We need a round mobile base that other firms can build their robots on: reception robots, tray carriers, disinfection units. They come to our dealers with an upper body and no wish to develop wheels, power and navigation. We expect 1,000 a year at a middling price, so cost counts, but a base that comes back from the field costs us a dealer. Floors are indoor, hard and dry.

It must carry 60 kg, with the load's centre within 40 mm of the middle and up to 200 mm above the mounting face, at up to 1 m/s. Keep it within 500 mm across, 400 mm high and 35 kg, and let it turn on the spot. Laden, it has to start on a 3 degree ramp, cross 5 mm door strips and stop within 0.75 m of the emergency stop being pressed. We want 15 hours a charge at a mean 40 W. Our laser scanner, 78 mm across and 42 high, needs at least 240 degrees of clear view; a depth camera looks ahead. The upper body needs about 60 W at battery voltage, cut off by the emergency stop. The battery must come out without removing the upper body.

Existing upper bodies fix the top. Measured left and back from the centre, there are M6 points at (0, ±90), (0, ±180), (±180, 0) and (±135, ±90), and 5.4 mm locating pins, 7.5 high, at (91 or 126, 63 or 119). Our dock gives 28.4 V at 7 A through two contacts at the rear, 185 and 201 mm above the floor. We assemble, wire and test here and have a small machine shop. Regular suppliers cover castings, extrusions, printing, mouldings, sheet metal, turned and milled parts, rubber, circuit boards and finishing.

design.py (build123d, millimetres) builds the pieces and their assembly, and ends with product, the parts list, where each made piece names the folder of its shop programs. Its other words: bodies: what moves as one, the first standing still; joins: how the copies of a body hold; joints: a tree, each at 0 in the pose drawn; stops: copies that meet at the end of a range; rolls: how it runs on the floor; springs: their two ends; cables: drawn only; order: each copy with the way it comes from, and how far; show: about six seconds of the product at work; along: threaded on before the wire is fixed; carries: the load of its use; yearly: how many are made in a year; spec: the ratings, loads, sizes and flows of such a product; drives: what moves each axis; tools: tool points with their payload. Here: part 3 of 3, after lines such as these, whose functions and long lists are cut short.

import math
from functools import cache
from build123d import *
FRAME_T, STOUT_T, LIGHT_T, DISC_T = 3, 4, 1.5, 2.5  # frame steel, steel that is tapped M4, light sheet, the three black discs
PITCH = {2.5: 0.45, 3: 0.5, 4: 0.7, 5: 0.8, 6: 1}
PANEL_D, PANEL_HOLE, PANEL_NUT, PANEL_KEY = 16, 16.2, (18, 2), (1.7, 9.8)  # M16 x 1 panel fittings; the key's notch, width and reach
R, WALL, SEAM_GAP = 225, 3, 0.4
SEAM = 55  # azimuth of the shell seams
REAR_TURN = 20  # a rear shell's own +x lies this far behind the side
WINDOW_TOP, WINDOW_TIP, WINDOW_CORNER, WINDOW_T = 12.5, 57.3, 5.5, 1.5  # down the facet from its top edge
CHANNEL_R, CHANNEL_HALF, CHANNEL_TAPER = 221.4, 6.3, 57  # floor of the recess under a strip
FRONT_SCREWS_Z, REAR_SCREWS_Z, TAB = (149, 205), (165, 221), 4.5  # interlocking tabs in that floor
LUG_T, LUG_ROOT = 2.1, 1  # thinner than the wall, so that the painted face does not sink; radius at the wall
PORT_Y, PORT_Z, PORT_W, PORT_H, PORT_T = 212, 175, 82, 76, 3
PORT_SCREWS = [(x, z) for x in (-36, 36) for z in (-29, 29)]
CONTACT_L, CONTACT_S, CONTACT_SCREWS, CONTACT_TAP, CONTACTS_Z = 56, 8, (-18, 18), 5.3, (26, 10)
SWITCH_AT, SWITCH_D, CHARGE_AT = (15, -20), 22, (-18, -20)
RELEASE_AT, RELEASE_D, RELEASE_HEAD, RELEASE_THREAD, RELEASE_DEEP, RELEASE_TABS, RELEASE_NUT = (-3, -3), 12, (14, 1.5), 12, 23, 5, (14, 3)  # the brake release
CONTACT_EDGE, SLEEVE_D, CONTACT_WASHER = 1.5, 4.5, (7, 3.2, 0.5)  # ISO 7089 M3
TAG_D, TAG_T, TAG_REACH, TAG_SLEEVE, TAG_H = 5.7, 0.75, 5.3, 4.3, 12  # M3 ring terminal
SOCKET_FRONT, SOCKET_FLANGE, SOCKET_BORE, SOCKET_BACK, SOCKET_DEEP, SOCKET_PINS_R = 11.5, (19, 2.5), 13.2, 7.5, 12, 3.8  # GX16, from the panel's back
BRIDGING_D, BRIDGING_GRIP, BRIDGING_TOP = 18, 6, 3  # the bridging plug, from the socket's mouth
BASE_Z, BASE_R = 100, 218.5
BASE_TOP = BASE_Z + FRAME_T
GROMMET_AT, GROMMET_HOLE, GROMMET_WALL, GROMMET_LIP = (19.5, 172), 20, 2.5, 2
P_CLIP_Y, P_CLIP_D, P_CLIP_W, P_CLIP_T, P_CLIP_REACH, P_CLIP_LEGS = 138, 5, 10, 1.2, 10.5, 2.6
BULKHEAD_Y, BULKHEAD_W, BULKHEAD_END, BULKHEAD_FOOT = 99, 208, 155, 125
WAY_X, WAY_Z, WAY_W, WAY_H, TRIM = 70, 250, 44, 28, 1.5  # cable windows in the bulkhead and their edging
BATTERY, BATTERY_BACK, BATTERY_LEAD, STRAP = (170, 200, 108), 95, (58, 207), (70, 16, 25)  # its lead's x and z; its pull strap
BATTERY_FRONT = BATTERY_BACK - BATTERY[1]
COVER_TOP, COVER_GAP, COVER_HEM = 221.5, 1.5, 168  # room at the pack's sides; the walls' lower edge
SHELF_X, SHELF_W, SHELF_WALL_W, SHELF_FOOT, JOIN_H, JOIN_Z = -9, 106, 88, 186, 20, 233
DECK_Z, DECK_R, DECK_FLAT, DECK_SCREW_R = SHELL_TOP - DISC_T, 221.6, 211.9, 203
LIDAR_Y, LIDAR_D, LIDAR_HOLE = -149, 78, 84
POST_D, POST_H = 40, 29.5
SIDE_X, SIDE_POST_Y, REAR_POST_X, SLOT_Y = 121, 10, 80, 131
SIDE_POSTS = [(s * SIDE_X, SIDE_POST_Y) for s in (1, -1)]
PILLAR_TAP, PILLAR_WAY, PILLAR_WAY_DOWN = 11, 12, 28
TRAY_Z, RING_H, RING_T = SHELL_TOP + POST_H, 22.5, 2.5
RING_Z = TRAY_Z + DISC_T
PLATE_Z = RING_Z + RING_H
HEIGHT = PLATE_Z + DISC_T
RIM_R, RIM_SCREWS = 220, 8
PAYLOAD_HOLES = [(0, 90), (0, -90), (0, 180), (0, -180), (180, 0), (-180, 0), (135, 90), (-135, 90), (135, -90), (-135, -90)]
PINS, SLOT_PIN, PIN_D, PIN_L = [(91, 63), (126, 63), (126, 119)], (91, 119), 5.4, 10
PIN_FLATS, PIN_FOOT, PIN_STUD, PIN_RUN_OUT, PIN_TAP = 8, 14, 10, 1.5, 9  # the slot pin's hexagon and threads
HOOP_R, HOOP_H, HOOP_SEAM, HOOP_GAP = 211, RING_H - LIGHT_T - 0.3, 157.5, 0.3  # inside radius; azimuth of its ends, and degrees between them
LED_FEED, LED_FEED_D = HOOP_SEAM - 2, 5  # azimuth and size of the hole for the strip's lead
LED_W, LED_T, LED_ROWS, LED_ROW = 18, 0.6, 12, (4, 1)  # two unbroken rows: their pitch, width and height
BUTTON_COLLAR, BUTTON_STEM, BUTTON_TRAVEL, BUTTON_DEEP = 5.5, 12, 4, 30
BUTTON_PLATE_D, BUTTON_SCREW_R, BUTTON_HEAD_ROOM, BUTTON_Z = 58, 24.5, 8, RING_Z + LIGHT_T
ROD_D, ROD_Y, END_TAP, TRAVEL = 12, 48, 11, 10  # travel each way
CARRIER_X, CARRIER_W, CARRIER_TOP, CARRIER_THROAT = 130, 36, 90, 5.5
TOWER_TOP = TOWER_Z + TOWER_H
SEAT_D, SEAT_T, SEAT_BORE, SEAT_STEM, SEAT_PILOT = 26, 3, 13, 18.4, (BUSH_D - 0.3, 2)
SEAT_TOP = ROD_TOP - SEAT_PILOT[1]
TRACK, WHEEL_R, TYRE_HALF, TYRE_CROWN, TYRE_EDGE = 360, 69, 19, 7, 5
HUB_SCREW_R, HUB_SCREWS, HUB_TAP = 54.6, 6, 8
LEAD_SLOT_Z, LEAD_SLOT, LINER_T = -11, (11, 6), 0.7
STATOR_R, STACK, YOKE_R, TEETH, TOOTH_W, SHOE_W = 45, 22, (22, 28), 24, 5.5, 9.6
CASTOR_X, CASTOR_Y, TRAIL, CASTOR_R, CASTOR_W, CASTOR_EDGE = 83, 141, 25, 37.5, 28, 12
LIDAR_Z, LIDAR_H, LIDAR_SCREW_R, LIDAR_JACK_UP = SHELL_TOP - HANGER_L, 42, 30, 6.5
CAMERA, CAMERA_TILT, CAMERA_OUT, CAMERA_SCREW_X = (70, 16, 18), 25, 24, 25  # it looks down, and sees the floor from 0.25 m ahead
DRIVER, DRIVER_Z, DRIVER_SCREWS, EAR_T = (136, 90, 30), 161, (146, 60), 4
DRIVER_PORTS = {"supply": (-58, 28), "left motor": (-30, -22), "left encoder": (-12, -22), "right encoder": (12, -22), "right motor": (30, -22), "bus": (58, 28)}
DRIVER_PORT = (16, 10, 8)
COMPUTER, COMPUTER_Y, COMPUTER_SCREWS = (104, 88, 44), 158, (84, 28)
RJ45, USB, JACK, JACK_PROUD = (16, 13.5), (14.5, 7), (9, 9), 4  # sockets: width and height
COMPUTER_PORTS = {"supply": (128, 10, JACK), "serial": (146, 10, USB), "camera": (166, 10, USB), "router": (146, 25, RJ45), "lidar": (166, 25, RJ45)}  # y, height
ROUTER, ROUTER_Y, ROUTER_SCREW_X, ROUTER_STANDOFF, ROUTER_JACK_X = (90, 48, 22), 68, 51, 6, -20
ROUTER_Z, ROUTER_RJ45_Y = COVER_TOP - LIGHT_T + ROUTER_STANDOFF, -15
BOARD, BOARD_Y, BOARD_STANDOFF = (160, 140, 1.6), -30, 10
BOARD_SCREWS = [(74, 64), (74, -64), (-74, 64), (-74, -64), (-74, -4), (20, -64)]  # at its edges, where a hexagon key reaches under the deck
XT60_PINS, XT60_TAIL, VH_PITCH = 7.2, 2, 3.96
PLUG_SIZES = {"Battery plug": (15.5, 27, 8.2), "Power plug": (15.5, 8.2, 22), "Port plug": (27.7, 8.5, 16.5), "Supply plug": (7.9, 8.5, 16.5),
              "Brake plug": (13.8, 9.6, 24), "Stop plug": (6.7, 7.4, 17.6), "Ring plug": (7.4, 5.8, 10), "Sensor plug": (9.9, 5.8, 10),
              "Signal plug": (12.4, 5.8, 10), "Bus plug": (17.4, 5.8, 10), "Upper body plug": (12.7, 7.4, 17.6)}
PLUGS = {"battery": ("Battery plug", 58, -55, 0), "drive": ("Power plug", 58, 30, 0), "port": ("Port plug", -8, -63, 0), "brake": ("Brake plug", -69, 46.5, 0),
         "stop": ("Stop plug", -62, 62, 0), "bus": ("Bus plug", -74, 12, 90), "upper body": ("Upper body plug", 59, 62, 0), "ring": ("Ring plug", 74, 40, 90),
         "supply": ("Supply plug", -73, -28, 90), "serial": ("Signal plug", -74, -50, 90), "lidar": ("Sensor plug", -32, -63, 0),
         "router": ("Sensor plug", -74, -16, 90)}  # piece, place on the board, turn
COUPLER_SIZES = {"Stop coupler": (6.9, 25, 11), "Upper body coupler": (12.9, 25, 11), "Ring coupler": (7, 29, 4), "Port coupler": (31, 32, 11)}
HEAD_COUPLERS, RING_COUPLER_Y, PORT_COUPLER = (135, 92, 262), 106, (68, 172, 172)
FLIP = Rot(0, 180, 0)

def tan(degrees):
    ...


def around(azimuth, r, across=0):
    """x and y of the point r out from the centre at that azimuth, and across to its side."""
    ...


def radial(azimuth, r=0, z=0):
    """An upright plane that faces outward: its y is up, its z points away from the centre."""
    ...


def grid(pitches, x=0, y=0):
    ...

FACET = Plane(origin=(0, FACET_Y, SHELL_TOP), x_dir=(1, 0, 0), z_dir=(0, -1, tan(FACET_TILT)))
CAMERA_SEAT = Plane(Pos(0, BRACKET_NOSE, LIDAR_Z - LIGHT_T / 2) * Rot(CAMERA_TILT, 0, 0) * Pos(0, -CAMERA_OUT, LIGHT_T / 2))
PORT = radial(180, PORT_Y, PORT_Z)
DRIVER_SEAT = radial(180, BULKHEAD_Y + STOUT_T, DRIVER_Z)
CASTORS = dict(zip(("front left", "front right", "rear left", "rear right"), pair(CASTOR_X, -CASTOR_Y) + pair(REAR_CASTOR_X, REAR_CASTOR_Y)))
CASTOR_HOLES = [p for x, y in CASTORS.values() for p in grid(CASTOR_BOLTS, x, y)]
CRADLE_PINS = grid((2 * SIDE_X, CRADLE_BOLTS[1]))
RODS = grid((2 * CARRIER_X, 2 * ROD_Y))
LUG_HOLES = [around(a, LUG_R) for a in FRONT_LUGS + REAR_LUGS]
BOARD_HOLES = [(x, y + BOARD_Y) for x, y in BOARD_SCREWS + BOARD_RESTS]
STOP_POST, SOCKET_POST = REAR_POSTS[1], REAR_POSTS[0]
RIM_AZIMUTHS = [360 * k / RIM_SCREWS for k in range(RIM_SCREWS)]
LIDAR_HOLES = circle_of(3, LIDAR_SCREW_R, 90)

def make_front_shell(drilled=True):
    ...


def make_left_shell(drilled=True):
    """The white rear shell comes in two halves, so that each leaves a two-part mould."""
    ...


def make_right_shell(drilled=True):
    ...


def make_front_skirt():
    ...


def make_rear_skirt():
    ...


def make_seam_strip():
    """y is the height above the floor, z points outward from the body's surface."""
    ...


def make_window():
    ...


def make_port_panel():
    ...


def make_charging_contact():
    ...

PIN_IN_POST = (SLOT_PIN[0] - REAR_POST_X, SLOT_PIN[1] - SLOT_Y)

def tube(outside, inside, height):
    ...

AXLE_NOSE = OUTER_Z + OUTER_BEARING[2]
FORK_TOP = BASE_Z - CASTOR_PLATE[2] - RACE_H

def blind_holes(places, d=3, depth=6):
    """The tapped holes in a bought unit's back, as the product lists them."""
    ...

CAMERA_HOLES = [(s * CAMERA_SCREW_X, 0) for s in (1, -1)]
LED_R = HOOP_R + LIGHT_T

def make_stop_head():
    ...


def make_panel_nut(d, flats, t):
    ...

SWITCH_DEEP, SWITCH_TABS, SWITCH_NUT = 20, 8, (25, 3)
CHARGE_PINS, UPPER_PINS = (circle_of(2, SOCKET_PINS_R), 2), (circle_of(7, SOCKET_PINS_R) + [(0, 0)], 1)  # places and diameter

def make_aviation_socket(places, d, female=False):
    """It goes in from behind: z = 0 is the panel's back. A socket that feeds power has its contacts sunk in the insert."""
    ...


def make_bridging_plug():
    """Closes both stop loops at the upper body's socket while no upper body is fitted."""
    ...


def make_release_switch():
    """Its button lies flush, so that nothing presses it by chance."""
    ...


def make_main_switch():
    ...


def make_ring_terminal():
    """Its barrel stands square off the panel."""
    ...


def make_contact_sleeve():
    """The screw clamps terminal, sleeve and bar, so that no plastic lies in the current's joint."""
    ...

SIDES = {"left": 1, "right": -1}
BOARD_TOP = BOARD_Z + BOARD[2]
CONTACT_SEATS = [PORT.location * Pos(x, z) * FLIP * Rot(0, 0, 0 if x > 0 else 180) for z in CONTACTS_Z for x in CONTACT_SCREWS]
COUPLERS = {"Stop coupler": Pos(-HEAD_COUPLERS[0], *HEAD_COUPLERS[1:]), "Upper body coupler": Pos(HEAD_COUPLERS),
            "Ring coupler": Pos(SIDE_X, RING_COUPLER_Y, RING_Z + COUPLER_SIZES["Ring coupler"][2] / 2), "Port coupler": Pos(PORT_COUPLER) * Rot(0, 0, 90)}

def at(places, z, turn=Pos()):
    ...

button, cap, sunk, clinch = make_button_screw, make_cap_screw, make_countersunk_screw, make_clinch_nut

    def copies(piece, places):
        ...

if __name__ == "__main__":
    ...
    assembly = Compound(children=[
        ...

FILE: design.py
        Pos(*STOP_POST, BUTTON_Z) * make_stop_head(),  # Stop button head-1
        Pos(*SOCKET_POST, TRAY_Z) * make_aviation_socket(*UPPER_PINS, female=True),  # Upper body socket-1
        Pos(*SOCKET_POST, TRAY_Z + SOCKET_FRONT) * make_bridging_plug(),  # Bridging plug-1
        *copies(make_panel_nut(PANEL_D, *PANEL_NUT), [Pos(*SOCKET_POST, RING_Z), Pos(*STOP_POST, RING_Z) * FLIP, PORT.location * Pos(*CHARGE_AT, PORT_T)]),  # Panel nut

        Pos() * make_front_skirt(),  # Front skirt-1
        Pos() * make_rear_skirt(),  # Rear skirt-1
        *copies(button(3, 6), at(LUG_HOLES, BASE_Z - LUG_T, FLIP)),  # Skirt screw
        Pos() * make_front_shell(),  # Front shell-1

        FACET.offset(-WINDOW_T).location * make_window(),  # Window-1
        Rot(0, 0, REAR_TURN) * make_left_shell(),  # Left shell-1
        Rot(0, 0, -REAR_TURN) * make_right_shell(),  # Right shell-1
        *copies(button(3, 6), [radial(a, CHANNEL_R, z).location for a in (SEAM, -SEAM) for z in FRONT_SCREWS_Z + REAR_SCREWS_Z]),  # Shell screw
        *copies(make_seam_strip(), [radial(a, R).location for a in (SEAM, -SEAM)]),  # Seam strip
        PORT.location * make_port_panel(),  # Port panel-1
        *copies(button(3, 10), [PORT.location * p for p in at(PORT_SCREWS, PORT_T)]),  # Port screw
        *copies(make_charging_contact(), [PORT.location * Pos(0, z, PORT_T) for z in CONTACTS_Z]),  # Charging contact
        *copies(make_contact_sleeve(), [seat * Pos(0, 0, -PORT_T) for seat in CONTACT_SEATS]),  # Contact sleeve
        *copies(make_ring_terminal(), CONTACT_SEATS[::2]),  # Ring terminal
        *copies(tube(*CONTACT_WASHER), CONTACT_SEATS[1::2]),  # Contact washer
        *copies(button(3, 8), [seat * Pos(0, 0, t) for seat, t in zip(CONTACT_SEATS, 2 * (TAG_T, CONTACT_WASHER[2]))]),  # Contact screw
        PORT.location * Pos(*SWITCH_AT, PORT_T) * make_main_switch(),  # Main switch-1
        PORT.location * Pos(*SWITCH_AT) * FLIP * make_panel_nut(SWITCH_D, *SWITCH_NUT),  # Switch nut-1
        PORT.location * Pos(*CHARGE_AT) * make_aviation_socket(*CHARGE_PINS),  # Charge socket-1
        PORT.location * Pos(*RELEASE_AT, PORT_T) * make_release_switch(),  # Release switch-1
        PORT.location * Pos(*RELEASE_AT) * FLIP * make_panel_nut(RELEASE_D, *RELEASE_NUT),  # Release nut-1
    ])


# ================================================================ wiring
def lead(d, colour, corners, moving=0, body="frame"):
    """A cable along these corners, bent at 3.3 diameters; its first corners may ride on a moving body. The harness's ties are not drawn."""
    points = [Vector(*p) for p in corners]
    ways = [(b - a).normalized() for a, b in zip(points, points[1:])]
    run = [(0, points[0], ways[0])]
    for k, (before, after) in enumerate(zip(ways, ways[1:]), 1):
        reach = 3.3 * d * tan(before.get_angle(after) / 2)
        run += [(k, points[k] - before * reach, before), (k, points[k] + after * reach, after)]
    run.append((len(ways), points[-1], ways[-1]))
    return {"d": d, "finish": f"{colour} rubber", "through": [[body if k < moving else "frame", [round(v, 2) for v in p], [round(v, 3) for v in way]] for k, p, way in run]}


def from_plug(name, level, across=0):
    """A lead's first two corners: out of its plug on the power board, and up to the level where it runs."""
    piece, x, y, _ = PLUGS[name]
    return [(x + across, y + BOARD_Y, z) for z in (BOARD_TOP + PLUG_SIZES[piece][2], level)]


def to_driver(name, y, across=0):
    """A lead's last two corners: it turns at y into a socket of the motor driver."""
    x, face, z = DRIVER_SEAT.from_local_coords((*DRIVER_PORTS[name], DRIVER[2] + DRIVER_PORT[2]))
    return [(x + across, y, z), (x + across, face, z)]


def to_port(place, deep, y):
    x, face, z = PORT.from_local_coords((*place, -deep))
    return [(x, y, z), (x, face, z)]


def from_coupler(name, way, reach, across=0):
    """A lead's first two corners: out of the frame's half (way -1) or the other half of an in-line plug."""
    half = COUPLER_SIZES[name][1] / 2
    return [tuple((COUPLERS[name] * Pos(across, way * y)).position) for y in (half, half + reach)]


LOW_WAY, HIGH_WAY = WAY_Z - 7, WAY_Z + 8  # the two levels in the bulkhead's windows


def to_computer(name, x):
    """A lead's last three corners: past the bulkhead's right edge at x, and into a socket of the computer."""
    y, up, _ = COMPUTER_PORTS[name]
    return [(x, BULKHEAD_Y - 15, COVER_TOP + up), (x, y, COVER_TOP + up), (SHELF_X - COMPUTER[0] / 2 - JACK_PROUD, y, COVER_TOP + up)]


def wheel_leads(side):
    """Three phases and the encoder's lead, two by two: through the axle, in a slack loop under the base plate, through a clip and up to the driver."""
    s, (gx, gy), held, leads = SIDES[side], GROMMET_AT, BASE_Z - P_CLIP_T - P_CLIP_D / 2, []
    loop = [(78, 0, WHEEL_R), (52, 8, WHEEL_R + 4), (gx, 62, 86), (gx, P_CLIP_Y - 14, held), (gx, P_CLIP_Y + 9, held), (gx, P_CLIP_Y + 20, held - 5)]
    for colour, u, v, port, across in (("yellow", -1, 1, "motor", -2.2), ("green", 1, 1, "motor", 0), ("blue", 1, -1, "motor", 2.2), ("black", -1, -1, "encoder", 0)):
        if port == "motor":
            slot = TRACK / 2 + LEAD_SLOT_Z + 2 - v
            start = [(s * (slot - 5), u, WHEEL_R + YOKE_R[1] - 1.5), (s * slot, u, WHEEL_R + v)]
        else:
            start = [(s * (TRACK / 2 + AXLE_NOSE), u, WHEEL_R + v)]
        rise = [(s * (gx + u), gy - v, z) for z in (held - 5 + v, BASE_TOP + 8)]
        corners = start + [(s * (x + u), y + u, z + v) for x, y, z in loop] + rise + to_driver(f"{side} {port}", gy - v, s * across)
        leads.append(lead(2, colour, corners, len(start) + 1, f"{side} carrier"))
    return leads


def power_leads():
    """Battery and drive pairs of 4 mm2, and three cores from each motor's terminals to the brake relays."""
    leads = []
    piece, x, y, _ = PLUGS["battery"]
    mouth, z = y + BOARD_Y + XT60_TAIL - PLUG_SIZES[piece][1], BOARD_TOP + PLUG_SIZES[piece][2] / 2
    for pin, plus in ((XT60_PINS / 2, False), (-XT60_PINS / 2, True)):
        corners = [(mouth, z), (mouth - 25, z), (mouth - 25, BATTERY_LEAD[1]), (BATTERY_FRONT - JACK_PROUD, BATTERY_LEAD[1])]
        leads.append(lead(4, "red" if plus else "black", [(x + pin, *p) for p in corners]))
        lane = PLUGS["drive"][1] - pin
        leads.append(lead(4, "red" if plus else "black", from_plug("drive", 268, -pin) + [(lane + 14, 22, 268), (lane + 14, 56, LOW_WAY), (lane, 88, LOW_WAY), (lane, 160, LOW_WAY)] + to_driver("supply", 160, -pin)))
    for side, s in SIDES.items():
        x, y, z = DRIVER_SEAT.from_local_coords(Vector(*DRIVER_PORTS[f"{side} motor"], DRIVER[2] + DRIVER_PORT[2] / 2) + (0, DRIVER_PORT[1] / 2))
        lane, level = -78 + 3 * s, z + 21 + 3 * s
        leads.append(lead(4, "orange", from_plug("brake", 270, 2.5 * s) + [(lane + 3, 52, 270), (lane, 86, LOW_WAY), (lane, 114, LOW_WAY), (lane, y, level), (x, y, level), (x, y, z)]))
    return leads


def port_leads():
    """Seven wires of 1 mm2. Their service loop has 50 mm to spare when the coupler is drawn out through the port's window."""
    tag, (charge_x, charge_z), (switch_x, switch_z), (release_x, release_z) = CONTACT_SCREWS[0] + TAG_REACH, CHARGE_AT, SWITCH_AT, RELEASE_AT
    switch, release = SWITCH_DEEP - PORT_T, RELEASE_DEEP - PORT_T
    ends = [("white", (release_x - RELEASE_TABS / 2, release_z), release),
            ("orange", (switch_x - SWITCH_TABS / 2, switch_z), switch), ("brown", (switch_x + SWITCH_TABS / 2, switch_z - 1.5), switch),
            ("black", (charge_x + SOCKET_PINS_R, charge_z), SOCKET_DEEP), ("red", (charge_x - SOCKET_PINS_R, charge_z), SOCKET_DEEP),
            ("black", (tag, CONTACTS_Z[1]), TAG_H), ("red", (tag, CONTACTS_Z[0]), TAG_H)]
    leads = [lead(2.2, "brown", to_port((release_x + RELEASE_TABS / 2, release_z), release, 184)[::-1] + to_port((switch_x + SWITCH_TABS / 2, switch_z + 1.5), switch, 184))]
    for k, (colour, place, deep) in enumerate(ends):
        pin = (k - 3) * VH_PITCH
        lane, inner = 63 + pin, from_coupler("Port coupler", -1, 24 + pin, -pin)
        x, y, _ = inner[1]
        run = [(*p, HIGH_WAY) for p in ((pin + 18, 42), (lane, 88), (lane, 140), (x, y))]
        leads += [lead(2.2, colour, from_plug("port", HIGH_WAY, pin) + run + inner[::-1]), lead(2.2, colour, from_coupler("Port coupler", 1, 8, -pin) + to_port(place, deep, y))]
    return leads


def head_leads():
    """The tails of stop button and socket pass down their posts with their plugs on; the light ring's is mated on the tray."""
    leads, ring_z, way_z = [], RING_Z + RING_H / 2, DECK_Z - PILLAR_WAY_DOWN
    for name, d, colour, level, post, end in (("stop", 4, "yellow", 265, STOP_POST, BUTTON_Z - BUTTON_DEEP - 4),
                                              ("upper body", 6, "grey", 274, SOCKET_POST, TRAY_Z - SOCKET_DEEP + 1)):
        coupler = f"{name.capitalize()} coupler"
        leads += [lead(d, colour, from_plug(name, level) + from_coupler(coupler, -1, 24)[::-1]),
                  lead(d, colour, from_coupler(coupler, 1, 26) + [(*post, HEAD_COUPLERS[2]), (*post, end)])]
    rise = [(*SIDE_POSTS[0], way_z), (*SIDE_POSTS[0], ring_z), (SIDE_X, 68, ring_z)]
    feed = [(*around(LED_FEED, r), ring_z) for r in (HOOP_R - 14, LED_R + LED_T / 2)]
    return leads + [lead(3, "white", from_plug("ring", way_z) + rise + from_coupler("Ring coupler", -1, 4)[::-1]), lead(3, "white", from_coupler("Ring coupler", 1, 30) + feed)]


def harness():
    lidar = (LIDAR_Y + LIDAR_D / 2 + JACK_PROUD, LIDAR_Z + LIDAR_JACK_UP)
    camera, router = CAMERA_SEAT.from_local_coords((-CAMERA[0] / 2, 0, CAMERA[2] / 2)), (ROUTER_Y + ROUTER_RJ45_Y, ROUTER_Z + ROUTER[2] / 2)
    return wheel_leads("left") + wheel_leads("right") + power_leads() + port_leads() + head_leads() + [
        lead(3, "violet", from_plug("bus", 255) + [(-48, 0, 255), (-48, 66, 255), (-58, 84, 251), (-68, 98, LOW_WAY), (-68, 117, LOW_WAY), (-68, 117, 212), (-68, 160, 212)] + to_driver("bus", 160)),
        lead(3, "black", from_plug("supply", 259) + [(-86, -30, 259), (-86, 36, 246)] + to_computer("supply", -110)),
        lead(3, "grey", from_plug("serial", 253) + [(-92, -60, 253), (-92, 34, 240)] + to_computer("serial", -118)),
        lead(4, "black", [tuple(camera), (-60, camera.Y, camera.Z), (-60, -150, camera.Z), (-96, -110, 232), (-96, 30, 232)] + to_computer("camera", -126)),
        lead(3, "black", from_plug("lidar", lidar[1]) + [(-6, PLUGS["lidar"][2] + BOARD_Y, lidar[1]), (-6, *lidar)]),
        lead(4, "blue", [(6, *lidar), (6, lidar[0] + 35, lidar[1]), (-95, -15, lidar[1]), (-95, 35, 260)] + to_computer("lidar", -120)),
        lead(3, "black", from_plug("router", 266) + [(ROUTER_JACK_X, ROUTER_Y, z) for z in (266, ROUTER_Z + ROUTER[2] + JACK_PROUD)]),
        lead(4, "blue", [(-ROUTER[0] / 2 - JACK_PROUD, *router), (-80, *router)] + to_computer("router", -110)),
    ]


# ================================================================ product
UP, DOWN, FRONT, REAR = [0, 0, 1], [0, 0, -1], [0, -1, 0], [0, 1, 0]
BLACK, SATIN, WHITE, GREY = "#1b1b1c paint", "#38383a paint", "#f5f5f5 plastic", "#7f8a90 paint"
STATOR = "wound stator for a 5.5 inch hub motor, 90 x 22, 24 slots, 24 V 150 W, 5 N m rated, 9 N m peak"
CASTOR = "swivel castor, top plate 80 x 60, 75 x 28 polyurethane, 60 kg"
STOP = "latching emergency stop switch, M16 x 1 with key, low tapered 30 mm cap, 2 NC, 3 A 30 V"


def some(name, first, last=None):
    return [f"{name}-{k}" for k in range(first, (last or first) + 1)]


def share(name, each, k, skip=0):
    """The copies of a piece that belong to the k-th of several like units."""
    return some(name, skip + each * k + 1, skip + each * (k + 1))


def made(folder, material, finish, **more):
    return {"folder": folder, "material": material, "finish": finish, **more}


def unit(name, material, finish, grams, **more):
    return {"bought": name, "material": material, "finish": finish, "grams": grams, **more}


def thread(male, d, z0, z1, x=0, y=0):
    """Panel fittings have fine threads."""
    return {"male": male, "d": d, "pitch": PITCH.get(d, 0.75 if d == RELEASE_D else 1), "from": [x, y, z0], "to": [x, y, z1]}


def put(names, way=None, travel=40):
    return {"put": [names] if isinstance(names, str) else names, **({"from": way, "travel": travel} if way else {})}


def group(name, steps, way, travel):
    return [{"group": name, "steps": steps}, put(f"@{name}", way, travel)]


def outward(azimuth):
    return [*(round(v, 4) for v in around(azimuth, 1)), 0]


def drive_steps(side):
    """One side's drive: built in its cradle on the bench, brought under the base plate, and closed from above by the bridge."""
    k, s = list(SIDES).index(side), SIDES[side]
    out, inward = [s, 0, 0], [-s, 0, 0]

    def one(*names):
        return [f"{name}-{k + 1}" for name in names]

    def two(name, upper=False):
        return share(name, 2, k, len(RODS) * upper)

    stator = [put(one("Axle")), put(one("Stator key", "Slot grommet"), UP, 15), put(one("Axle grommet"), inward, 15), put(one("Stator core", "Stator windings"), out, 45),
              put(one("Wheel encoder"), out, 15)]
    cover = [put(one("Hub cover")), put(one("Cover bearing inner ring", "Cover bearing outer ring"), out, 20)]
    motor = [put(one("Hub")), {"put": one("Tyre"), "in_place": "poured"},  # the tyre is pressed and vulcanised onto the hub in a mould
             put(one("Encoder magnet"), inward, 60), put(one("Hub bearing inner ring", "Hub bearing outer ring"), inward, 50), put(one("Magnet ring"), inward, 45),
             *group(f"{side} stator", stator, inward, 60), *group(f"{side} hub cover", cover, inward, 80), put(share("Hub screw", HUB_SCREWS, k), inward, 20)]
    carrier = [put(one("Carrier")), put(two("Linear bush"), UP, 65), put(two("Spring seat"), UP, 15), *group(f"{side} motor", motor, DOWN, 90),
               put(one("Clamp cap"), DOWN, 20), put(share("Clamp screw", 4, k), UP, 70)]
    cradle = [put(some("Suspension bracket", 2 * k + 1)), put(two("Guide rod"), UP, 70), put(two("Rod screw"), DOWN, 20), put(two("Travel stop"), UP, 125),
              *group(f"{side} carrier", carrier, UP, 165), *[put(names, UP, 45) for names in (two("Travel stop", True), two("Spring"), two("Spring seat", True))]]
    bridge = [put(some("Suspension bracket", 2 * k + 2)), put(one("Pillar"), UP, 20), put(share("Pillar screw", 3, k), DOWN, 70)]
    # The cradle's bolts take their nuts while the springs are still free, and draw the bridge down; the rods' screws are tightened last, with the carrier to line them up.
    return [*group(f"{side} cradle", cradle, DOWN, 140), *group(f"{side} bridge", bridge, UP, 70), put(share("Cradle bolt", 4, k), DOWN, 35), put(share("Cradle nut", 4, k), UP, 25),
            put(two("Rod screw", True), UP, 20)]


PLUG_COPIES = [name for piece in PLUG_SIZES for name in some(piece, 1, [p[0] for p in PLUGS.values()].count(piece))]
POSTS = some("Post", 1, 3) + ["Socket post-1"]
BASE_INSERTS = some("Clinch nut M6", 1, len(CASTOR_HOLES)) + some("Clinch nut M4", 1, 2) + some("Cradle pin", 1, len(CRADLE_PINS))


def order():
    shelf = [put("Rear shelf-1"), put(some("Clinch nut M4", 3, 4), UP, 10), put(some("Clinch nut M4", 5, 6), REAR, 10), put(some("Clinch nut M3", 3, 6), FRONT, 10),
             put("Computer-1", UP, 30), put(some("Computer screw", 1, 4), DOWN, 15)]
    cover = [put("Battery cover-1"), put(some("Board standoff", 1, len(BOARD_HOLES)) + some("Router standoff", 1, 2), DOWN, 20), put(some("Clinch nut M4", 7, 8), REAR, 10),
             *group("board", [put("Power board-1"), put(PLUG_COPIES, UP, 15)], UP, 30), put(some("Board screw", 1, len(BOARD_SCREWS)), UP, 15),
             put("Router-1", UP, 30), put(some("Router screw", 1, 2), UP, 15)]
    sensors = [put("Sensor bracket-1"), put("Lidar-1", UP, 20), put(some("Lidar screw", 1, 3), DOWN, 15), put("Depth camera-1", list(CAMERA_SEAT.z_dir), 20),
               put(some("Camera screw", 1, 2), list(-CAMERA_SEAT.z_dir), 15)]
    deck = [put("Deck-1"), put(some("Sensor hanger", 1, 4), UP, 20), *group("sensors", sensors, DOWN, 50), put(some("Hanger screw", 1, 4), DOWN, 15)]
    tray = [put("Tray-1"), put(some("Payload standoff", 1, len(PAYLOAD_HOLES)), UP, 15), put(some("Clinch nut M3", 1, 2), DOWN, 15),
            put("Upper body socket-1", DOWN, 25), put("Panel nut-1", UP, 20),
            *group("hoop", [put("LED hoop-1"), {"put": ["LED strip-1"], "in_place": "wound"}], UP, 45),  # the strip is stuck once round the hoop
            *[put(some("Rim bracket", k), outward(a + 180), 16) for k, a in enumerate(RIM_AZIMUTHS, 1)], put(share("Rim screw", RIM_SCREWS, 1), DOWN, 15)]
    button = [put("Button plate-1"), put(["Stop button body-1", "Stop button head-1"], UP, 45), put("Panel nut-2", DOWN, 40)]
    port = [put("Port panel-1"), put("Release switch-1", REAR, 30), put("Release nut-1", FRONT, 25),
            put(some("Charging contact", 1, 2), REAR, 15), put(some("Contact sleeve", 1, 4), FRONT, 20),
            put(some("Ring terminal", 1, 2) + some("Contact washer", 1, 2), FRONT, 20), put(some("Contact screw", 1, 4), FRONT, 20),
            put("Main switch-1", REAR, 30), put(["Switch nut-1", "Charge socket-1"], FRONT, 25), put("Panel nut-3", REAR, 15)]
    return [
        put("Base plate-1"), put(BASE_INSERTS, UP, 15), put(some("Grommet", 1, 2) + some("Battery runner", 1, 2), UP, 15), put(some("Runner screw", 1, 4), DOWN, 15),
        put(some("Upright", 1, 4) + ["Bulkhead-1"], UP, 30), put(some("Foot screw", 1, 10), DOWN, 15),
        *[put([f"Castor {part}-{k + 1}" for part in ("plate", "fork", "wheel")], DOWN, 30) for k in range(len(CASTORS))],
        {"put": some("Castor screw", 1, len(CASTOR_HOLES)), "path": [[0, 0, -15], [0, -15, 0], [0, 0, -BASE_Z]]},
        *drive_steps("left"), *drive_steps("right"),
        put(some("Cable clip", 1, 2), DOWN, 15), put(some("Clip screw", 1, 2), DOWN, 15), put(some("Edge trim", 1, 2) + ["Battery pad-1"], FRONT, 20),
        put("Motor driver-1", REAR, 130), put(some("Driver screw", 1, 4), REAR, 15),
        *group("shelf", shelf, REAR, 130), put(some("Foot screw", 11, 12), DOWN, 15), put(some("Bulkhead screw", 1, 2), FRONT, 20),
        # The frame's harness is laid and plugged into the board before the deck closes; it ends at the four couplers. Battery and lidar are plugged in later, from the front.
        # In service, the board's plugs and screws are reached from the open front and sides, and it draws out forward under the deck.
        *group("cover", cover, UP, 130), put(some("Cover foot screw", 1, 4), UP, 15),
        *group("deck", deck, UP, 45), put(some("Deck screw", 1, 4), UP, 15), put(some("Deck grommet", 1, 2), DOWN, 12),
        *[step for k, post in enumerate(POSTS) for step in group(f"post {k + 1}", [put(post), put(share("Post pin", 2, k), UP, 40)], UP, 30)],
        *group("tray", tray, UP, 50), put(some("Head rib", 1, 2), UP, 40), put(some("Side post screw", 1, 6) + some("Rear post screw", 1, 6), UP, 70),
        put("Slot pin-1", UP, 45), put("Tray grommet-1", UP, 35), *group("button", button, UP, 45), put(some("Button screw", 1, 2), UP, 30), put("Slot wall-1", UP, 45),
        put("Upper body coupler-1", outward(90), 100), put("Stop coupler-1", outward(-90), 100), put(["Ring coupler-1", "Light ring-1"], UP, 45),
        *group("top", [put("Top plate-1"), put(some("Plate pin", 1, 3), DOWN, 15)], UP, 25), put(some("Rim screw", 1, RIM_SCREWS), UP, 15), put("Bridging plug-1", UP, 30),
        # As in service, the pack slides in from the front; board, sensors and head stay in place.
        put("Battery-1", FRONT, 340), *group("bar", [put("Battery bar-1"), put("Battery pad-2", REAR, 15)], FRONT, 130), put(some("Bar screw", 1, 2), FRONT, 20),
        put("Front skirt-1", DOWN, 140), put("Rear skirt-1", DOWN, 140), put(some("Skirt screw", 1, len(LUG_HOLES)), DOWN, 110),
        *group("front", [put("Front shell-1"), put("Window-1", FRONT, 15)], FRONT, 120),
        put("Left shell-1", outward(90 + REAR_TURN), 160), put("Right shell-1", outward(-90 - REAR_TURN), 160),
        *[step for k, a in enumerate((SEAM, -SEAM)) for step in (put(share("Shell screw", 4, k), outward(a), 15), put(some("Seam strip", k + 1), outward(a), 20))],
        # The port's coupler is mated outside, and goes in through the window ahead of the panel.
        {"put": ["Port coupler-1"], "path": [[-PORT_COUPLER[0], 0, 0], [0, 80, 0]]}, *group("port", port, REAR, 35), put(some("Port screw", 1, 4), REAR, 20),
    ]


def bodies():
    found = {"frame": ["Base plate-1"], "stop button": ["Stop button head-1"]}
    for k, side in enumerate(SIDES):
        fixed = ("Carrier", "Clamp cap", "Axle", "Slot grommet", "Axle grommet", "Stator key", "Stator core", "Stator windings", "Wheel encoder",
                 "Hub bearing inner ring", "Cover bearing inner ring")
        turning = ("Hub", "Tyre", "Hub cover", "Magnet ring", "Encoder magnet", "Hub bearing outer ring", "Cover bearing outer ring")
        found[f"{side} carrier"] = [f"{name}-{k + 1}" for name in fixed] + share("Clamp screw", 4, k) + share("Linear bush", 2, k) + share("Spring seat", 2, k)
        found[f"{side} wheel"] = [f"{name}-{k + 1}" for name in turning] + share("Hub screw", HUB_SCREWS, k)
    for k, name in enumerate(CASTORS, 1):
        found[f"{name} fork"], found[f"{name} castor wheel"] = some("Castor fork", k), some("Castor wheel", k)
    return found


def joints():
    found = []
    for side, s in SIDES.items():
        carrier = f"{side} carrier"
        found += [{"name": f"{side} suspension", "type": "slide", "on": "frame", "moves": carrier, "at": [s * CARRIER_X, 0, WHEEL_R], "axis": UP, "range": [-TRAVEL, TRAVEL]},
                  {"name": f"{side} wheel", "type": "hinge", "on": carrier, "moves": f"{side} wheel", "at": [s * TRACK / 2, 0, WHEEL_R], "axis": [1, 0, 0]}]
    for name, (x, y) in CASTORS.items():
        found += [{"name": f"{name} swivel", "type": "hinge", "on": "frame", "moves": f"{name} fork", "at": [x, y, FORK_TOP], "axis": UP},
                  {"name": f"{name} castor", "type": "hinge", "on": f"{name} fork", "moves": f"{name} castor wheel", "at": [x, y - TRAIL, CASTOR_R], "axis": [1, 0, 0]}]
    return found + [{"name": "stop button", "type": "slide", "on": "frame", "moves": "stop button", "at": [*STOP_POST, HEIGHT], "axis": DOWN, "range": [0, BUTTON_TRAVEL],
                     "holds_by": ["Stop button head-1", "Stop button body-1"]}]


def joins():
    # Self-clinching parts: the sheet flows into a groove under their heads, which is not drawn
    pressed = {"Base plate-1": BASE_INSERTS, "Rear shelf-1": some("Clinch nut M4", 3, 6) + some("Clinch nut M3", 3, 6),
               "Battery cover-1": some("Clinch nut M4", 7, 8) + some("Board standoff", 1, len(BOARD_HOLES)) + some("Router standoff", 1, 2),
               "Deck-1": some("Sensor hanger", 1, 4), "Top plate-1": some("Plate pin", 1, 3),
               "Tray-1": some("Payload standoff", 1, len(PAYLOAD_HOLES)) + some("Clinch nut M3", 1, 2),
               **{post: share("Post pin", 2, k) for k, post in enumerate(POSTS)}}
    found = [[name, host, "press"] for host, names in pressed.items() for name in names]
    found += [[name, "Power board-1", "solder"] for name in PLUG_COPIES]  # only a plug's socket half is soldered
    found += [["Window-1", "Front shell-1", "glue"], ["LED strip-1", "LED hoop-1", "glue"], ["Battery pad-1", "Bulkhead-1", "glue"], ["Battery pad-2", "Battery bar-1", "glue"],
              ["Seam strip-1", "Upright-1", "snap"], ["Seam strip-2", "Upright-4", "snap"]]
    found += [[f"Travel stop-{k + 1}", f"Guide rod-{k % len(RODS) + 1}", "press"] for k in range(2 * len(RODS))]  # rubber, stretched over the rod
    for k in (1, 2):
        found += [[f"{a}-{k}", f"{b}-{k}", how] for a, b, how in (
            ("Tyre", "Hub", "overmould"), ("Magnet ring", "Hub", "glue"), ("Encoder magnet", "Hub", "glue"), ("Wheel encoder", "Axle", "glue"), ("Stator core", "Axle", "press"),
            ("Slot grommet", "Axle", "glue"), ("Axle grommet", "Axle", "glue"), ("Hub bearing outer ring", "Hub", "press"), ("Cover bearing outer ring", "Hub cover", "press"))]
    return found


PIECES = {
    "Base plate": made("base_plate", "mild steel S235", BLACK),
    "Upright": made("upright", "mild steel S235", BLACK),
    "Bulkhead": made("bulkhead", "mild steel S235", BLACK),
    "Suspension bracket": made("suspension_bracket", "mild steel S235", BLACK),
    "Battery cover": made("battery_cover", "steel DC01", "zinc steel"),
    "Rear shelf": made("rear_shelf", "mild steel S235", "zinc steel"),
    "Sensor bracket": made("sensor_bracket", "steel DC01", BLACK),
    "Battery pad": made("battery_pad", "foam", "black foam"),
    "Pillar": made("pillar", "aluminium 6061-T6", "aluminium"),
    "Post": made("post", "aluminium 6061-T6", BLACK),
    "Socket post": made("socket_post", "aluminium 6061-T6", BLACK, threads=[thread(False, 4, POST_H - PIN_TAP, POST_H, *PIN_IN_POST)]),
    "Slot pin": made("slot_pin", "free-cutting steel 11SMnPb30", "blackened steel", threads=[thread(True, 4, -PIN_STUD, -PIN_RUN_OUT)]),
    "Deck": made("deck", "aluminium 5052-H32", BLACK),
    "Tray": made("tray", "aluminium 6061-T6", BLACK),
    "Top plate": made("top_plate", "aluminium 5052-H32", SATIN),
    "Head rib": made("head_rib", "mild steel S235", BLACK),
    "Slot wall": made("slot_wall", "aluminium 5052-H32", BLACK),
    "LED hoop": made("led_hoop", "aluminium 5052-H32", "aluminium"),
    "Light ring": made("light_ring", "acrylic", "#a9f6ff plastic"),
    "Front shell": made("front_shell", "ABS", WHITE),
    "Left shell": made("left_shell", "ABS", WHITE),
    "Right shell": made("right_shell", "ABS", WHITE),
    "Seam strip": made("seam_strip", "ABS", WHITE),
    "Front skirt": made("front_skirt", "ABS", GREY),
    "Rear skirt": made("rear_skirt", "ABS", GREY),
    "Window": made("window", "acrylic", "#262626 plastic"),  # black to the eye, clear to infrared
    "Port panel": made("port_panel", "ABS V0", "black plastic"),
    "Charging contact": made("charging_contact", "brass C360", "nickel"),
    "Guide rod": made("guide_rod", "hardened shaft steel", "ground steel"),
    "Carrier": made("carrier", "aluminium 6061-T6", BLACK),
    "Clamp cap": made("clamp_cap", "structural steel S355", "blackened steel"),
    "Spring": made("spring", "spring steel", "blackened steel"),
    "Spring seat": made("spring_seat", "acetal (POM)", "white plastic"),
    "Travel stop": made("travel_stop", "rubber NBR", "black rubber"),
    "Axle": made("axle", "steel C45", "blackened steel"),
    "Hub": made("hub", "aluminium A380", "#222223 paint"),
    "Hub cover": made("hub_cover", "aluminium A380", "#222223 paint"),
    "Tyre": made("tyre", "rubber NR", "black rubber"),
    "Power board": made("power_board", "FR4", "green"),
    "Rim bracket": made("rim_bracket", "steel DC01", "zinc steel"),
    "Battery runner": made("battery_runner", "aluminium 6061-T6", "aluminium"),
    "Battery bar": made("battery_bar", "steel DC01", "zinc steel"),
    "Button plate": made("button_plate", "steel DC01", BLACK),

    # Hub wheels are mostly bought whole; here only their active parts are, and the rest is made
    "Stator core": unit(STATOR, "laminated silicon steel", "steel", 600),
    "Stator windings": unit(STATOR, "copper", "copper", 250),
    "Magnet ring": unit("outer rotor ring for a 5.5 inch hub motor, 102 x 24, 20 neodymium magnets N35H, 2 thick", "steel", "nickel", 290),
    # The encoder's zero is programmed at the motor's test, with one phase pair fed; so the magnets need no clocking
    "Wheel encoder": unit("on-axis absolute magnetic encoder module, 1024 lines and UVW commutation tracks, programmable zero, 5 V", "FR4", "green", 2),
    "Encoder magnet": unit("ring magnet 6 x 2 x 3, magnetised across, neodymium", "neodymium magnet", "nickel", 0.57),
    "Stator key": unit("parallel key DIN6885 A 5 x 5 x 12, steel C45", "steel C45", "steel", 2.1),
    "Hub bearing inner ring": {"bought": "BEARING 6001"},
    "Hub bearing outer ring": {"bought": "BEARING 6001"},
    "Cover bearing inner ring": {"bought": "BEARING 6002"},
    "Cover bearing outer ring": {"bought": "BEARING 6002"},
    "Linear bush": unit("linear ball bush 12 x 21 x 57, long, 657 N", "bearing steel", "ground steel", 80),
    "Cradle pin": unit("slotted spring pin ISO 8752 4 x 10, heavy duty", "spring steel", "blackened steel", 0.6),
    "Post pin": unit("slotted spring pin ISO 8752 4 x 35, heavy duty", "spring steel", "blackened steel", 2),
    # Its shank is flared under the tray, flush
    "Payload standoff": unit("swage standoff M6 x 22.5, 12 across, knurled shank for 2.5 mm sheet", "steel", "blackened steel", 15.5, threads=[thread(False, 6, -DISC_T, RING_H)]),
    "Castor plate": unit(CASTOR, "steel", BLACK, 160),
    "Castor fork": unit(CASTOR, "steel", BLACK, 170),
    "Castor wheel": unit(CASTOR, "polyurethane", "black rubber", 105),
    "Battery": unit("LiFePO4 battery 25.6 V 25 Ah with protection board and its thermistor, 30 A, pull strap, XT60 female lead", "PVC", "#1f5fb5 plastic", 5800),
    "Motor driver": unit("two-channel hub servo driver 24 V, 15 A a channel, 30 A peak, CAN, quick-stop and enable inputs, standstill output", "aluminium", "black paint", 420),
    "Computer": unit("fanless navigation computer 12 V 12 W", "aluminium", "dark grey paint", 520, threads=blind_holes(grid(COMPUTER_SCREWS))),
    "Router": unit("Wi-Fi router 12 V 2 W", "ABS", "light grey plastic", 70),
    "Lidar": unit("single-line lidar 905 nm, 25 m, 12 V 3 W", "PC", "#101012 plastic", 200, threads=blind_holes(LIDAR_HOLES)),
    "Depth camera": unit("infrared depth camera, USB 5 V 2 W", "aluminium", "black paint", 40, threads=blind_holes(CAMERA_HOLES)),
    "LED strip": unit("self-adhesive COB LED strip 12 V 4 W, 18 wide, two rows of 320 chips a metre, cyan, with its resistors", "polyimide", "#c8fbff plastic", 40, flexible=True),
    "Stop button body": unit(STOP, "PA6", "black plastic", 10, threads=[thread(True, PANEL_D, -9.5, -0.5)]),
    "Stop button head": unit(STOP, "PA6", "#b3121c plastic", 6),
    "Upper body socket": unit("GX16 panel socket with female contacts, 8 ways, 4 A", "zinc", "nickel", 12, threads=[thread(True, PANEL_D, 0, SOCKET_FRONT)]),
    "Bridging plug": unit("GX16 shorting cap with male contacts, 8 ways, two links", "zinc", "black paint", 6, threads=[thread(False, PANEL_D, -BRIDGING_GRIP, 0)]),
    "Charge socket": unit("GX aviation connector, 16 mm panel socket, 2 pins, 125 V, 7 A", "zinc", "nickel", 12, threads=[thread(True, PANEL_D, 0, SOCKET_FRONT)]),
    "Panel nut": unit("panel nut M16 x 1, 18 across flats", "brass", "nickel", 1.4, threads=[thread(False, PANEL_D, 0, PANEL_NUT[1])]),
    "Main switch": unit("round rocker switch, M22 x 1, on-off, 20 A 30 V DC", "PA6", "black plastic", 9, threads=[thread(True, SWITCH_D, -12, -0.5)]),
    "Switch nut": unit("panel nut M22 x 1", "PA6", "black plastic", 1, threads=[thread(False, SWITCH_D, 0, SWITCH_NUT[1])]),
    "Release switch": unit("panel push button 12 mm, latching, flush, 2 A", "stainless steel", "stainless steel", 5.8, threads=[thread(True, RELEASE_D, -RELEASE_THREAD, -0.5)]),
    "Release nut": unit("panel nut M12 x 0.75, 14 across flats", "stainless steel", "stainless steel", 1.1, threads=[thread(False, RELEASE_D, 0, RELEASE_NUT[1])]),
    "Ring terminal": unit("right-angle crimp ring terminal M3, 0.5-1.5 mm2", "copper", "tin", 0.5),
    "Contact sleeve": unit("brass round spacer M3 x 3, plain, outside 4.5", "brass", "nickel", 0.2),
    "Battery plug": unit("XT60PW keyed right-angle board pins and the pack's female plug, 30 A", "PA6", "yellow plastic", 7),
    "Power plug": unit("XT60 keyed plug and female board socket, 30 A", "PA6", "yellow plastic", 7),
    "Brake plug": unit("Mini-Fit latching plug and board socket, 2 x 3 ways, 9 A", "PA6", "white plastic", 4),

    **{f"{name} {kind}": unit(f"Micro-Fit latching plug and {mate}, 2 x {ways} ways, 5 A", "PA6", "black plastic", ways)
       for name, ways in (("Stop", 2), ("Upper body", 4)) for kind, mate in (("plug", "board socket"), ("coupler", "in-line socket"))},
    "Ring coupler": unit("JST RCY keyed plug and in-line socket, 2 ways, 3 A", "PA6", "red plastic", 0.8),
    "Port coupler": unit("VH latching plug and in-line socket, 7 ways, 10 A", "PA6", "white plastic", 6),
    **{name: unit(f"JST VH latching plug and board socket, {ways} ways, 10 A", "PA6", "white plastic", ways / 2) for name, ways in (("Supply plug", 2), ("Port plug", 7))},
    **{name: unit(f"JST XH keyed plug and board socket, {ways} ways, 3 A", "PA6", "white plastic", ways / 4)
       for name, ways in (("Ring plug", 2), ("Sensor plug", 3), ("Signal plug", 4), ("Bus plug", 6))},
    "Plate pin": unit("self-clinching standoff SO-3.5M3-10", "steel", "blackened steel", 1.2, threads=blind_holes([(0, 0)], 3, PIN_L)),
    "Grommet": unit("push-in rubber grommet, hole 20, bore 15, for 3 mm sheet", "rubber", "black rubber", 2),
    "Slot grommet": unit("oval silicone sleeve grommet 11 x 6", "silicone", "black rubber", 0.2),
    "Axle grommet": unit("silicone push-in grommet for a 7 mm bore", "silicone", "black rubber", 0.3),
    "Cable clip": unit("nylon P-clip 5 mm, 10 wide, M4, black", "PA6", "black plastic", 0.6, flexible=True),
    "Deck grommet": unit("push-in rubber grommet, hole 22, bore 17, for 6.5 mm sheet", "rubber", "black rubber", 2.5),
    "Tray grommet": unit("push-in rubber grommet, hole 14, bore 9, for 5.5 mm sheet", "rubber", "black rubber", 1.2),
    "Edge trim": unit("rubber edge grommet for a 44 x 28 window, 4 mm panel", "rubber", "black rubber", 3),  # a length of edging, laid round the window

    # Screws are set with medium thread locker; those that pass through ABS have a nylon patch instead.
    # The clamp screws are tightened crosswise to 5 N m and no more, so that the cap stays flat and clear of the carrier.
    **{name: {"bought": size, "finish": "blackened steel"} for size, names in {
        "ISO7380 M3x5": ("Cover foot screw",), "ISO7380 M3x6": ("Router screw", "Lidar screw", "Camera screw", "Hanger screw", "Board screw", "Shell screw", "Skirt screw", "Button screw"),
        "ISO7380 M3x8": ("Computer screw", "Contact screw", "Runner screw"), "ISO7380 M3x10": ("Hub screw", "Port screw"),
        "ISO7380 M4x8": ("Foot screw", "Clip screw", "Driver screw"), "ISO7380 M4x10": ("Bulkhead screw",), "ISO7380 M4x12": ("Pillar screw", "Bar screw"),
        "ISO7380 M5x12": ("Rod screw",), "ISO7380 M6x10": ("Castor screw",),
        "ISO7380 M6x30": ("Cradle bolt",), "ISO4762 M4x40": ("Rear post screw",), "ISO4762 M4x45": ("Side post screw",), "ISO4762 M6x35": ("Clamp screw",),
        "ISO10642 M2.5x5": ("Rim screw",), "ISO10642 M3x8": ("Deck screw",), "STANDOFF M3x16": ("Sensor hanger",)}.items() for name in names},
    **{f"Clinch nut M{d}": {"bought": f"CLINCH M{d}"} for d in (3, 4, 6)},
    "Board standoff": {"bought": "STANDOFF M3x10"},
    "Router standoff": {"bought": "STANDOFF M3x6"},
    "Contact washer": {"bought": "ISO7089 M3"},
    "Cradle nut": {"bought": "ISO7040 M6"},
}

# The full payload has its centre within 40 mm of the plate's middle and at most 200 mm above it.
# The driver is set to speed up and to corner at 0.5 m/s2, and to brake at 1 m/s2, also when the stop button is pressed.
RATED, PEAK, TOP_SPEED, PAYLOAD_KG = 5, 9, 1000, 60  # N m at a wheel, mm/s, kg

product = {
    "name": "Round mobile robot chassis, 450 mm",
    "yearly": 1000,
    "pieces": PIECES,
    "bodies": bodies(),
    "joins": joins(),
    "joints": joints(),
    "stops": [{"joint": f"{side} suspension", "at": end, "between": pieces} for k, side in enumerate(SIDES)
              for end, pieces in ((-TRAVEL, [f"Carrier-{k + 1}", f"Travel stop-{2 * k + 1}"]), (TRAVEL, [f"Spring seat-{2 * k + 1}", f"Travel stop-{2 * k + 1 + len(RODS)}"]))],
    "springs": [{"copy": f"Spring-{k}", "from": ["left carrier" if x > 0 else "right carrier", [x, y, TOWER_TOP + SEAT_T]], "to": ["frame", [x, y, SEAT_TOP - SEAT_T]]}
                for k, (x, y) in enumerate(RODS, 1)],
    "drives": [{"joint": f"{side} wheel", "by": [f"Stator core-{k}", f"Magnet ring-{k}"], "rated": RATED, "peak": PEAK, "speed": round(math.degrees(TOP_SPEED / WHEEL_R))} for k, side in enumerate(SIDES, 1)],
    "rolls": {"along": FRONT, "wheels": [[f"{side} wheel", f"Tyre-{k}"] for k, side in enumerate(SIDES, 1)] + [[f"{name} castor", f"Castor wheel-{k}"] for k, name in enumerate(CASTORS, 1)]},
    "tools": [{"on": "Top plate-1", "at": [0, 0, HEIGHT], "payload_kg": PAYLOAD_KG}],
    "carries": [{"on": ["Top plate-1"], "newtons": 10 * PAYLOAD_KG}],
    # Rails, all from the battery (25.6 V, 30 A) through the "battery" plug and the shunt, whose monitor U6 counts the charge in and out:
    #   drive, 25.6 V, limited to 25 A in the driver: 30 A fuse -> relay K1, precharged -> "drive" plug -> motor driver -> three 1 mm2 phase leads to each stator
    #   auxiliary, 25.6 V, 4.8 A: 7.5 A fuse -> the brake relays' coils, and through "port" and its coupler -> release switch and main switch
    #   switched, 25.6 V, 4.6 A: from the main switch; it feeds K1's coil and the next two rails
    #   12 V, 2 A, from U1: computer ("supply"), lidar ("lidar"), router ("router"), LED strip ("ring" and its coupler, switched by Q2), stop timer
    #   upper body, 25.6 V, fused: 3 A through Q16, which a stop cuts, and 0.4 A for its logic -> "upper body" and its coupler -> socket in the slot, with the CAN pair
    #   5 V: from the motor driver to each wheel encoder, and from the computer's USB to the depth camera
    #   3.3 V, from U3: microcontroller with its crystal, CAN transceiver ("bus" to the driver), inertial sensor, U6 and the USB bridge U10 ("serial" to a USB socket of the computer)
    #   charge, 28.4 V, 7 A: contact bars and charge socket each have their own wires in "port", ideal diode and sense input -> 10 A fuse -> battery
    # Both contacts of the stop button ("stop" and its coupler) loop through the upper body's socket: a second button there, or the bridging plug, closes them.
    # The second loop is wired through "bus" to the driver's quick-stop input: it brakes from top speed in 1 s.
    # The first starts timer U9, which after 1.3 s opens the coils' return, and so cuts drives and upper body without the software; a charger in the socket does so at once.
    # Only on a slope does the microcontroller keep the servo hold, by a return in series with the driver's standstill output ("bus"): any movement then cuts the drives.
    # When their coils drop, the driver's enable ("bus") falls first; then K2 and K3 close the phases ("brake") on resistors: 4.5 A, and 1 m/s2 laden from top speed.
    # 2 s later K4 and K5 short these: without power, laden, it creeps at about 0.13 m/s on a slope of 3 degrees. The release switch lifts all four, so that it can be pushed.
    # There are no holding brakes or fans. Lidar and router reach the computer by Ethernet.
    "cables": harness(),
    "order": order(),
    "show": [
        {"light": True, "seconds": 0.4},
        {"move": {"roll": -300}, "seconds": 1.4},
        {"move": {f"{name} swivel": math.copysign(180, x) for name, (x, y) in CASTORS.items()}, "seconds": 0.6},
        {"move": {"roll": 300}, "seconds": 1.8},
        {"move": {f"{name} swivel": 0 for name in CASTORS}, "seconds": 0.6},
        {"move": {"roll": 0}, "seconds": 1},
        {"move": {"stop button": BUTTON_TRAVEL}, "seconds": 0.3},
    ],
    "spec": {"size": [2 * R, 2 * R, PLATE_Z + PIN_L], "grams": 28000, "volts": 25.6, "watts": 40, "run_hours": 15,
             "loads": [{"on": "Top plate-1", "newtons": 10 * PAYLOAD_KG, "way": DOWN}] + [{"joint": f"{side} wheel", "newton_metres": PEAK} for side in SIDES]},
}
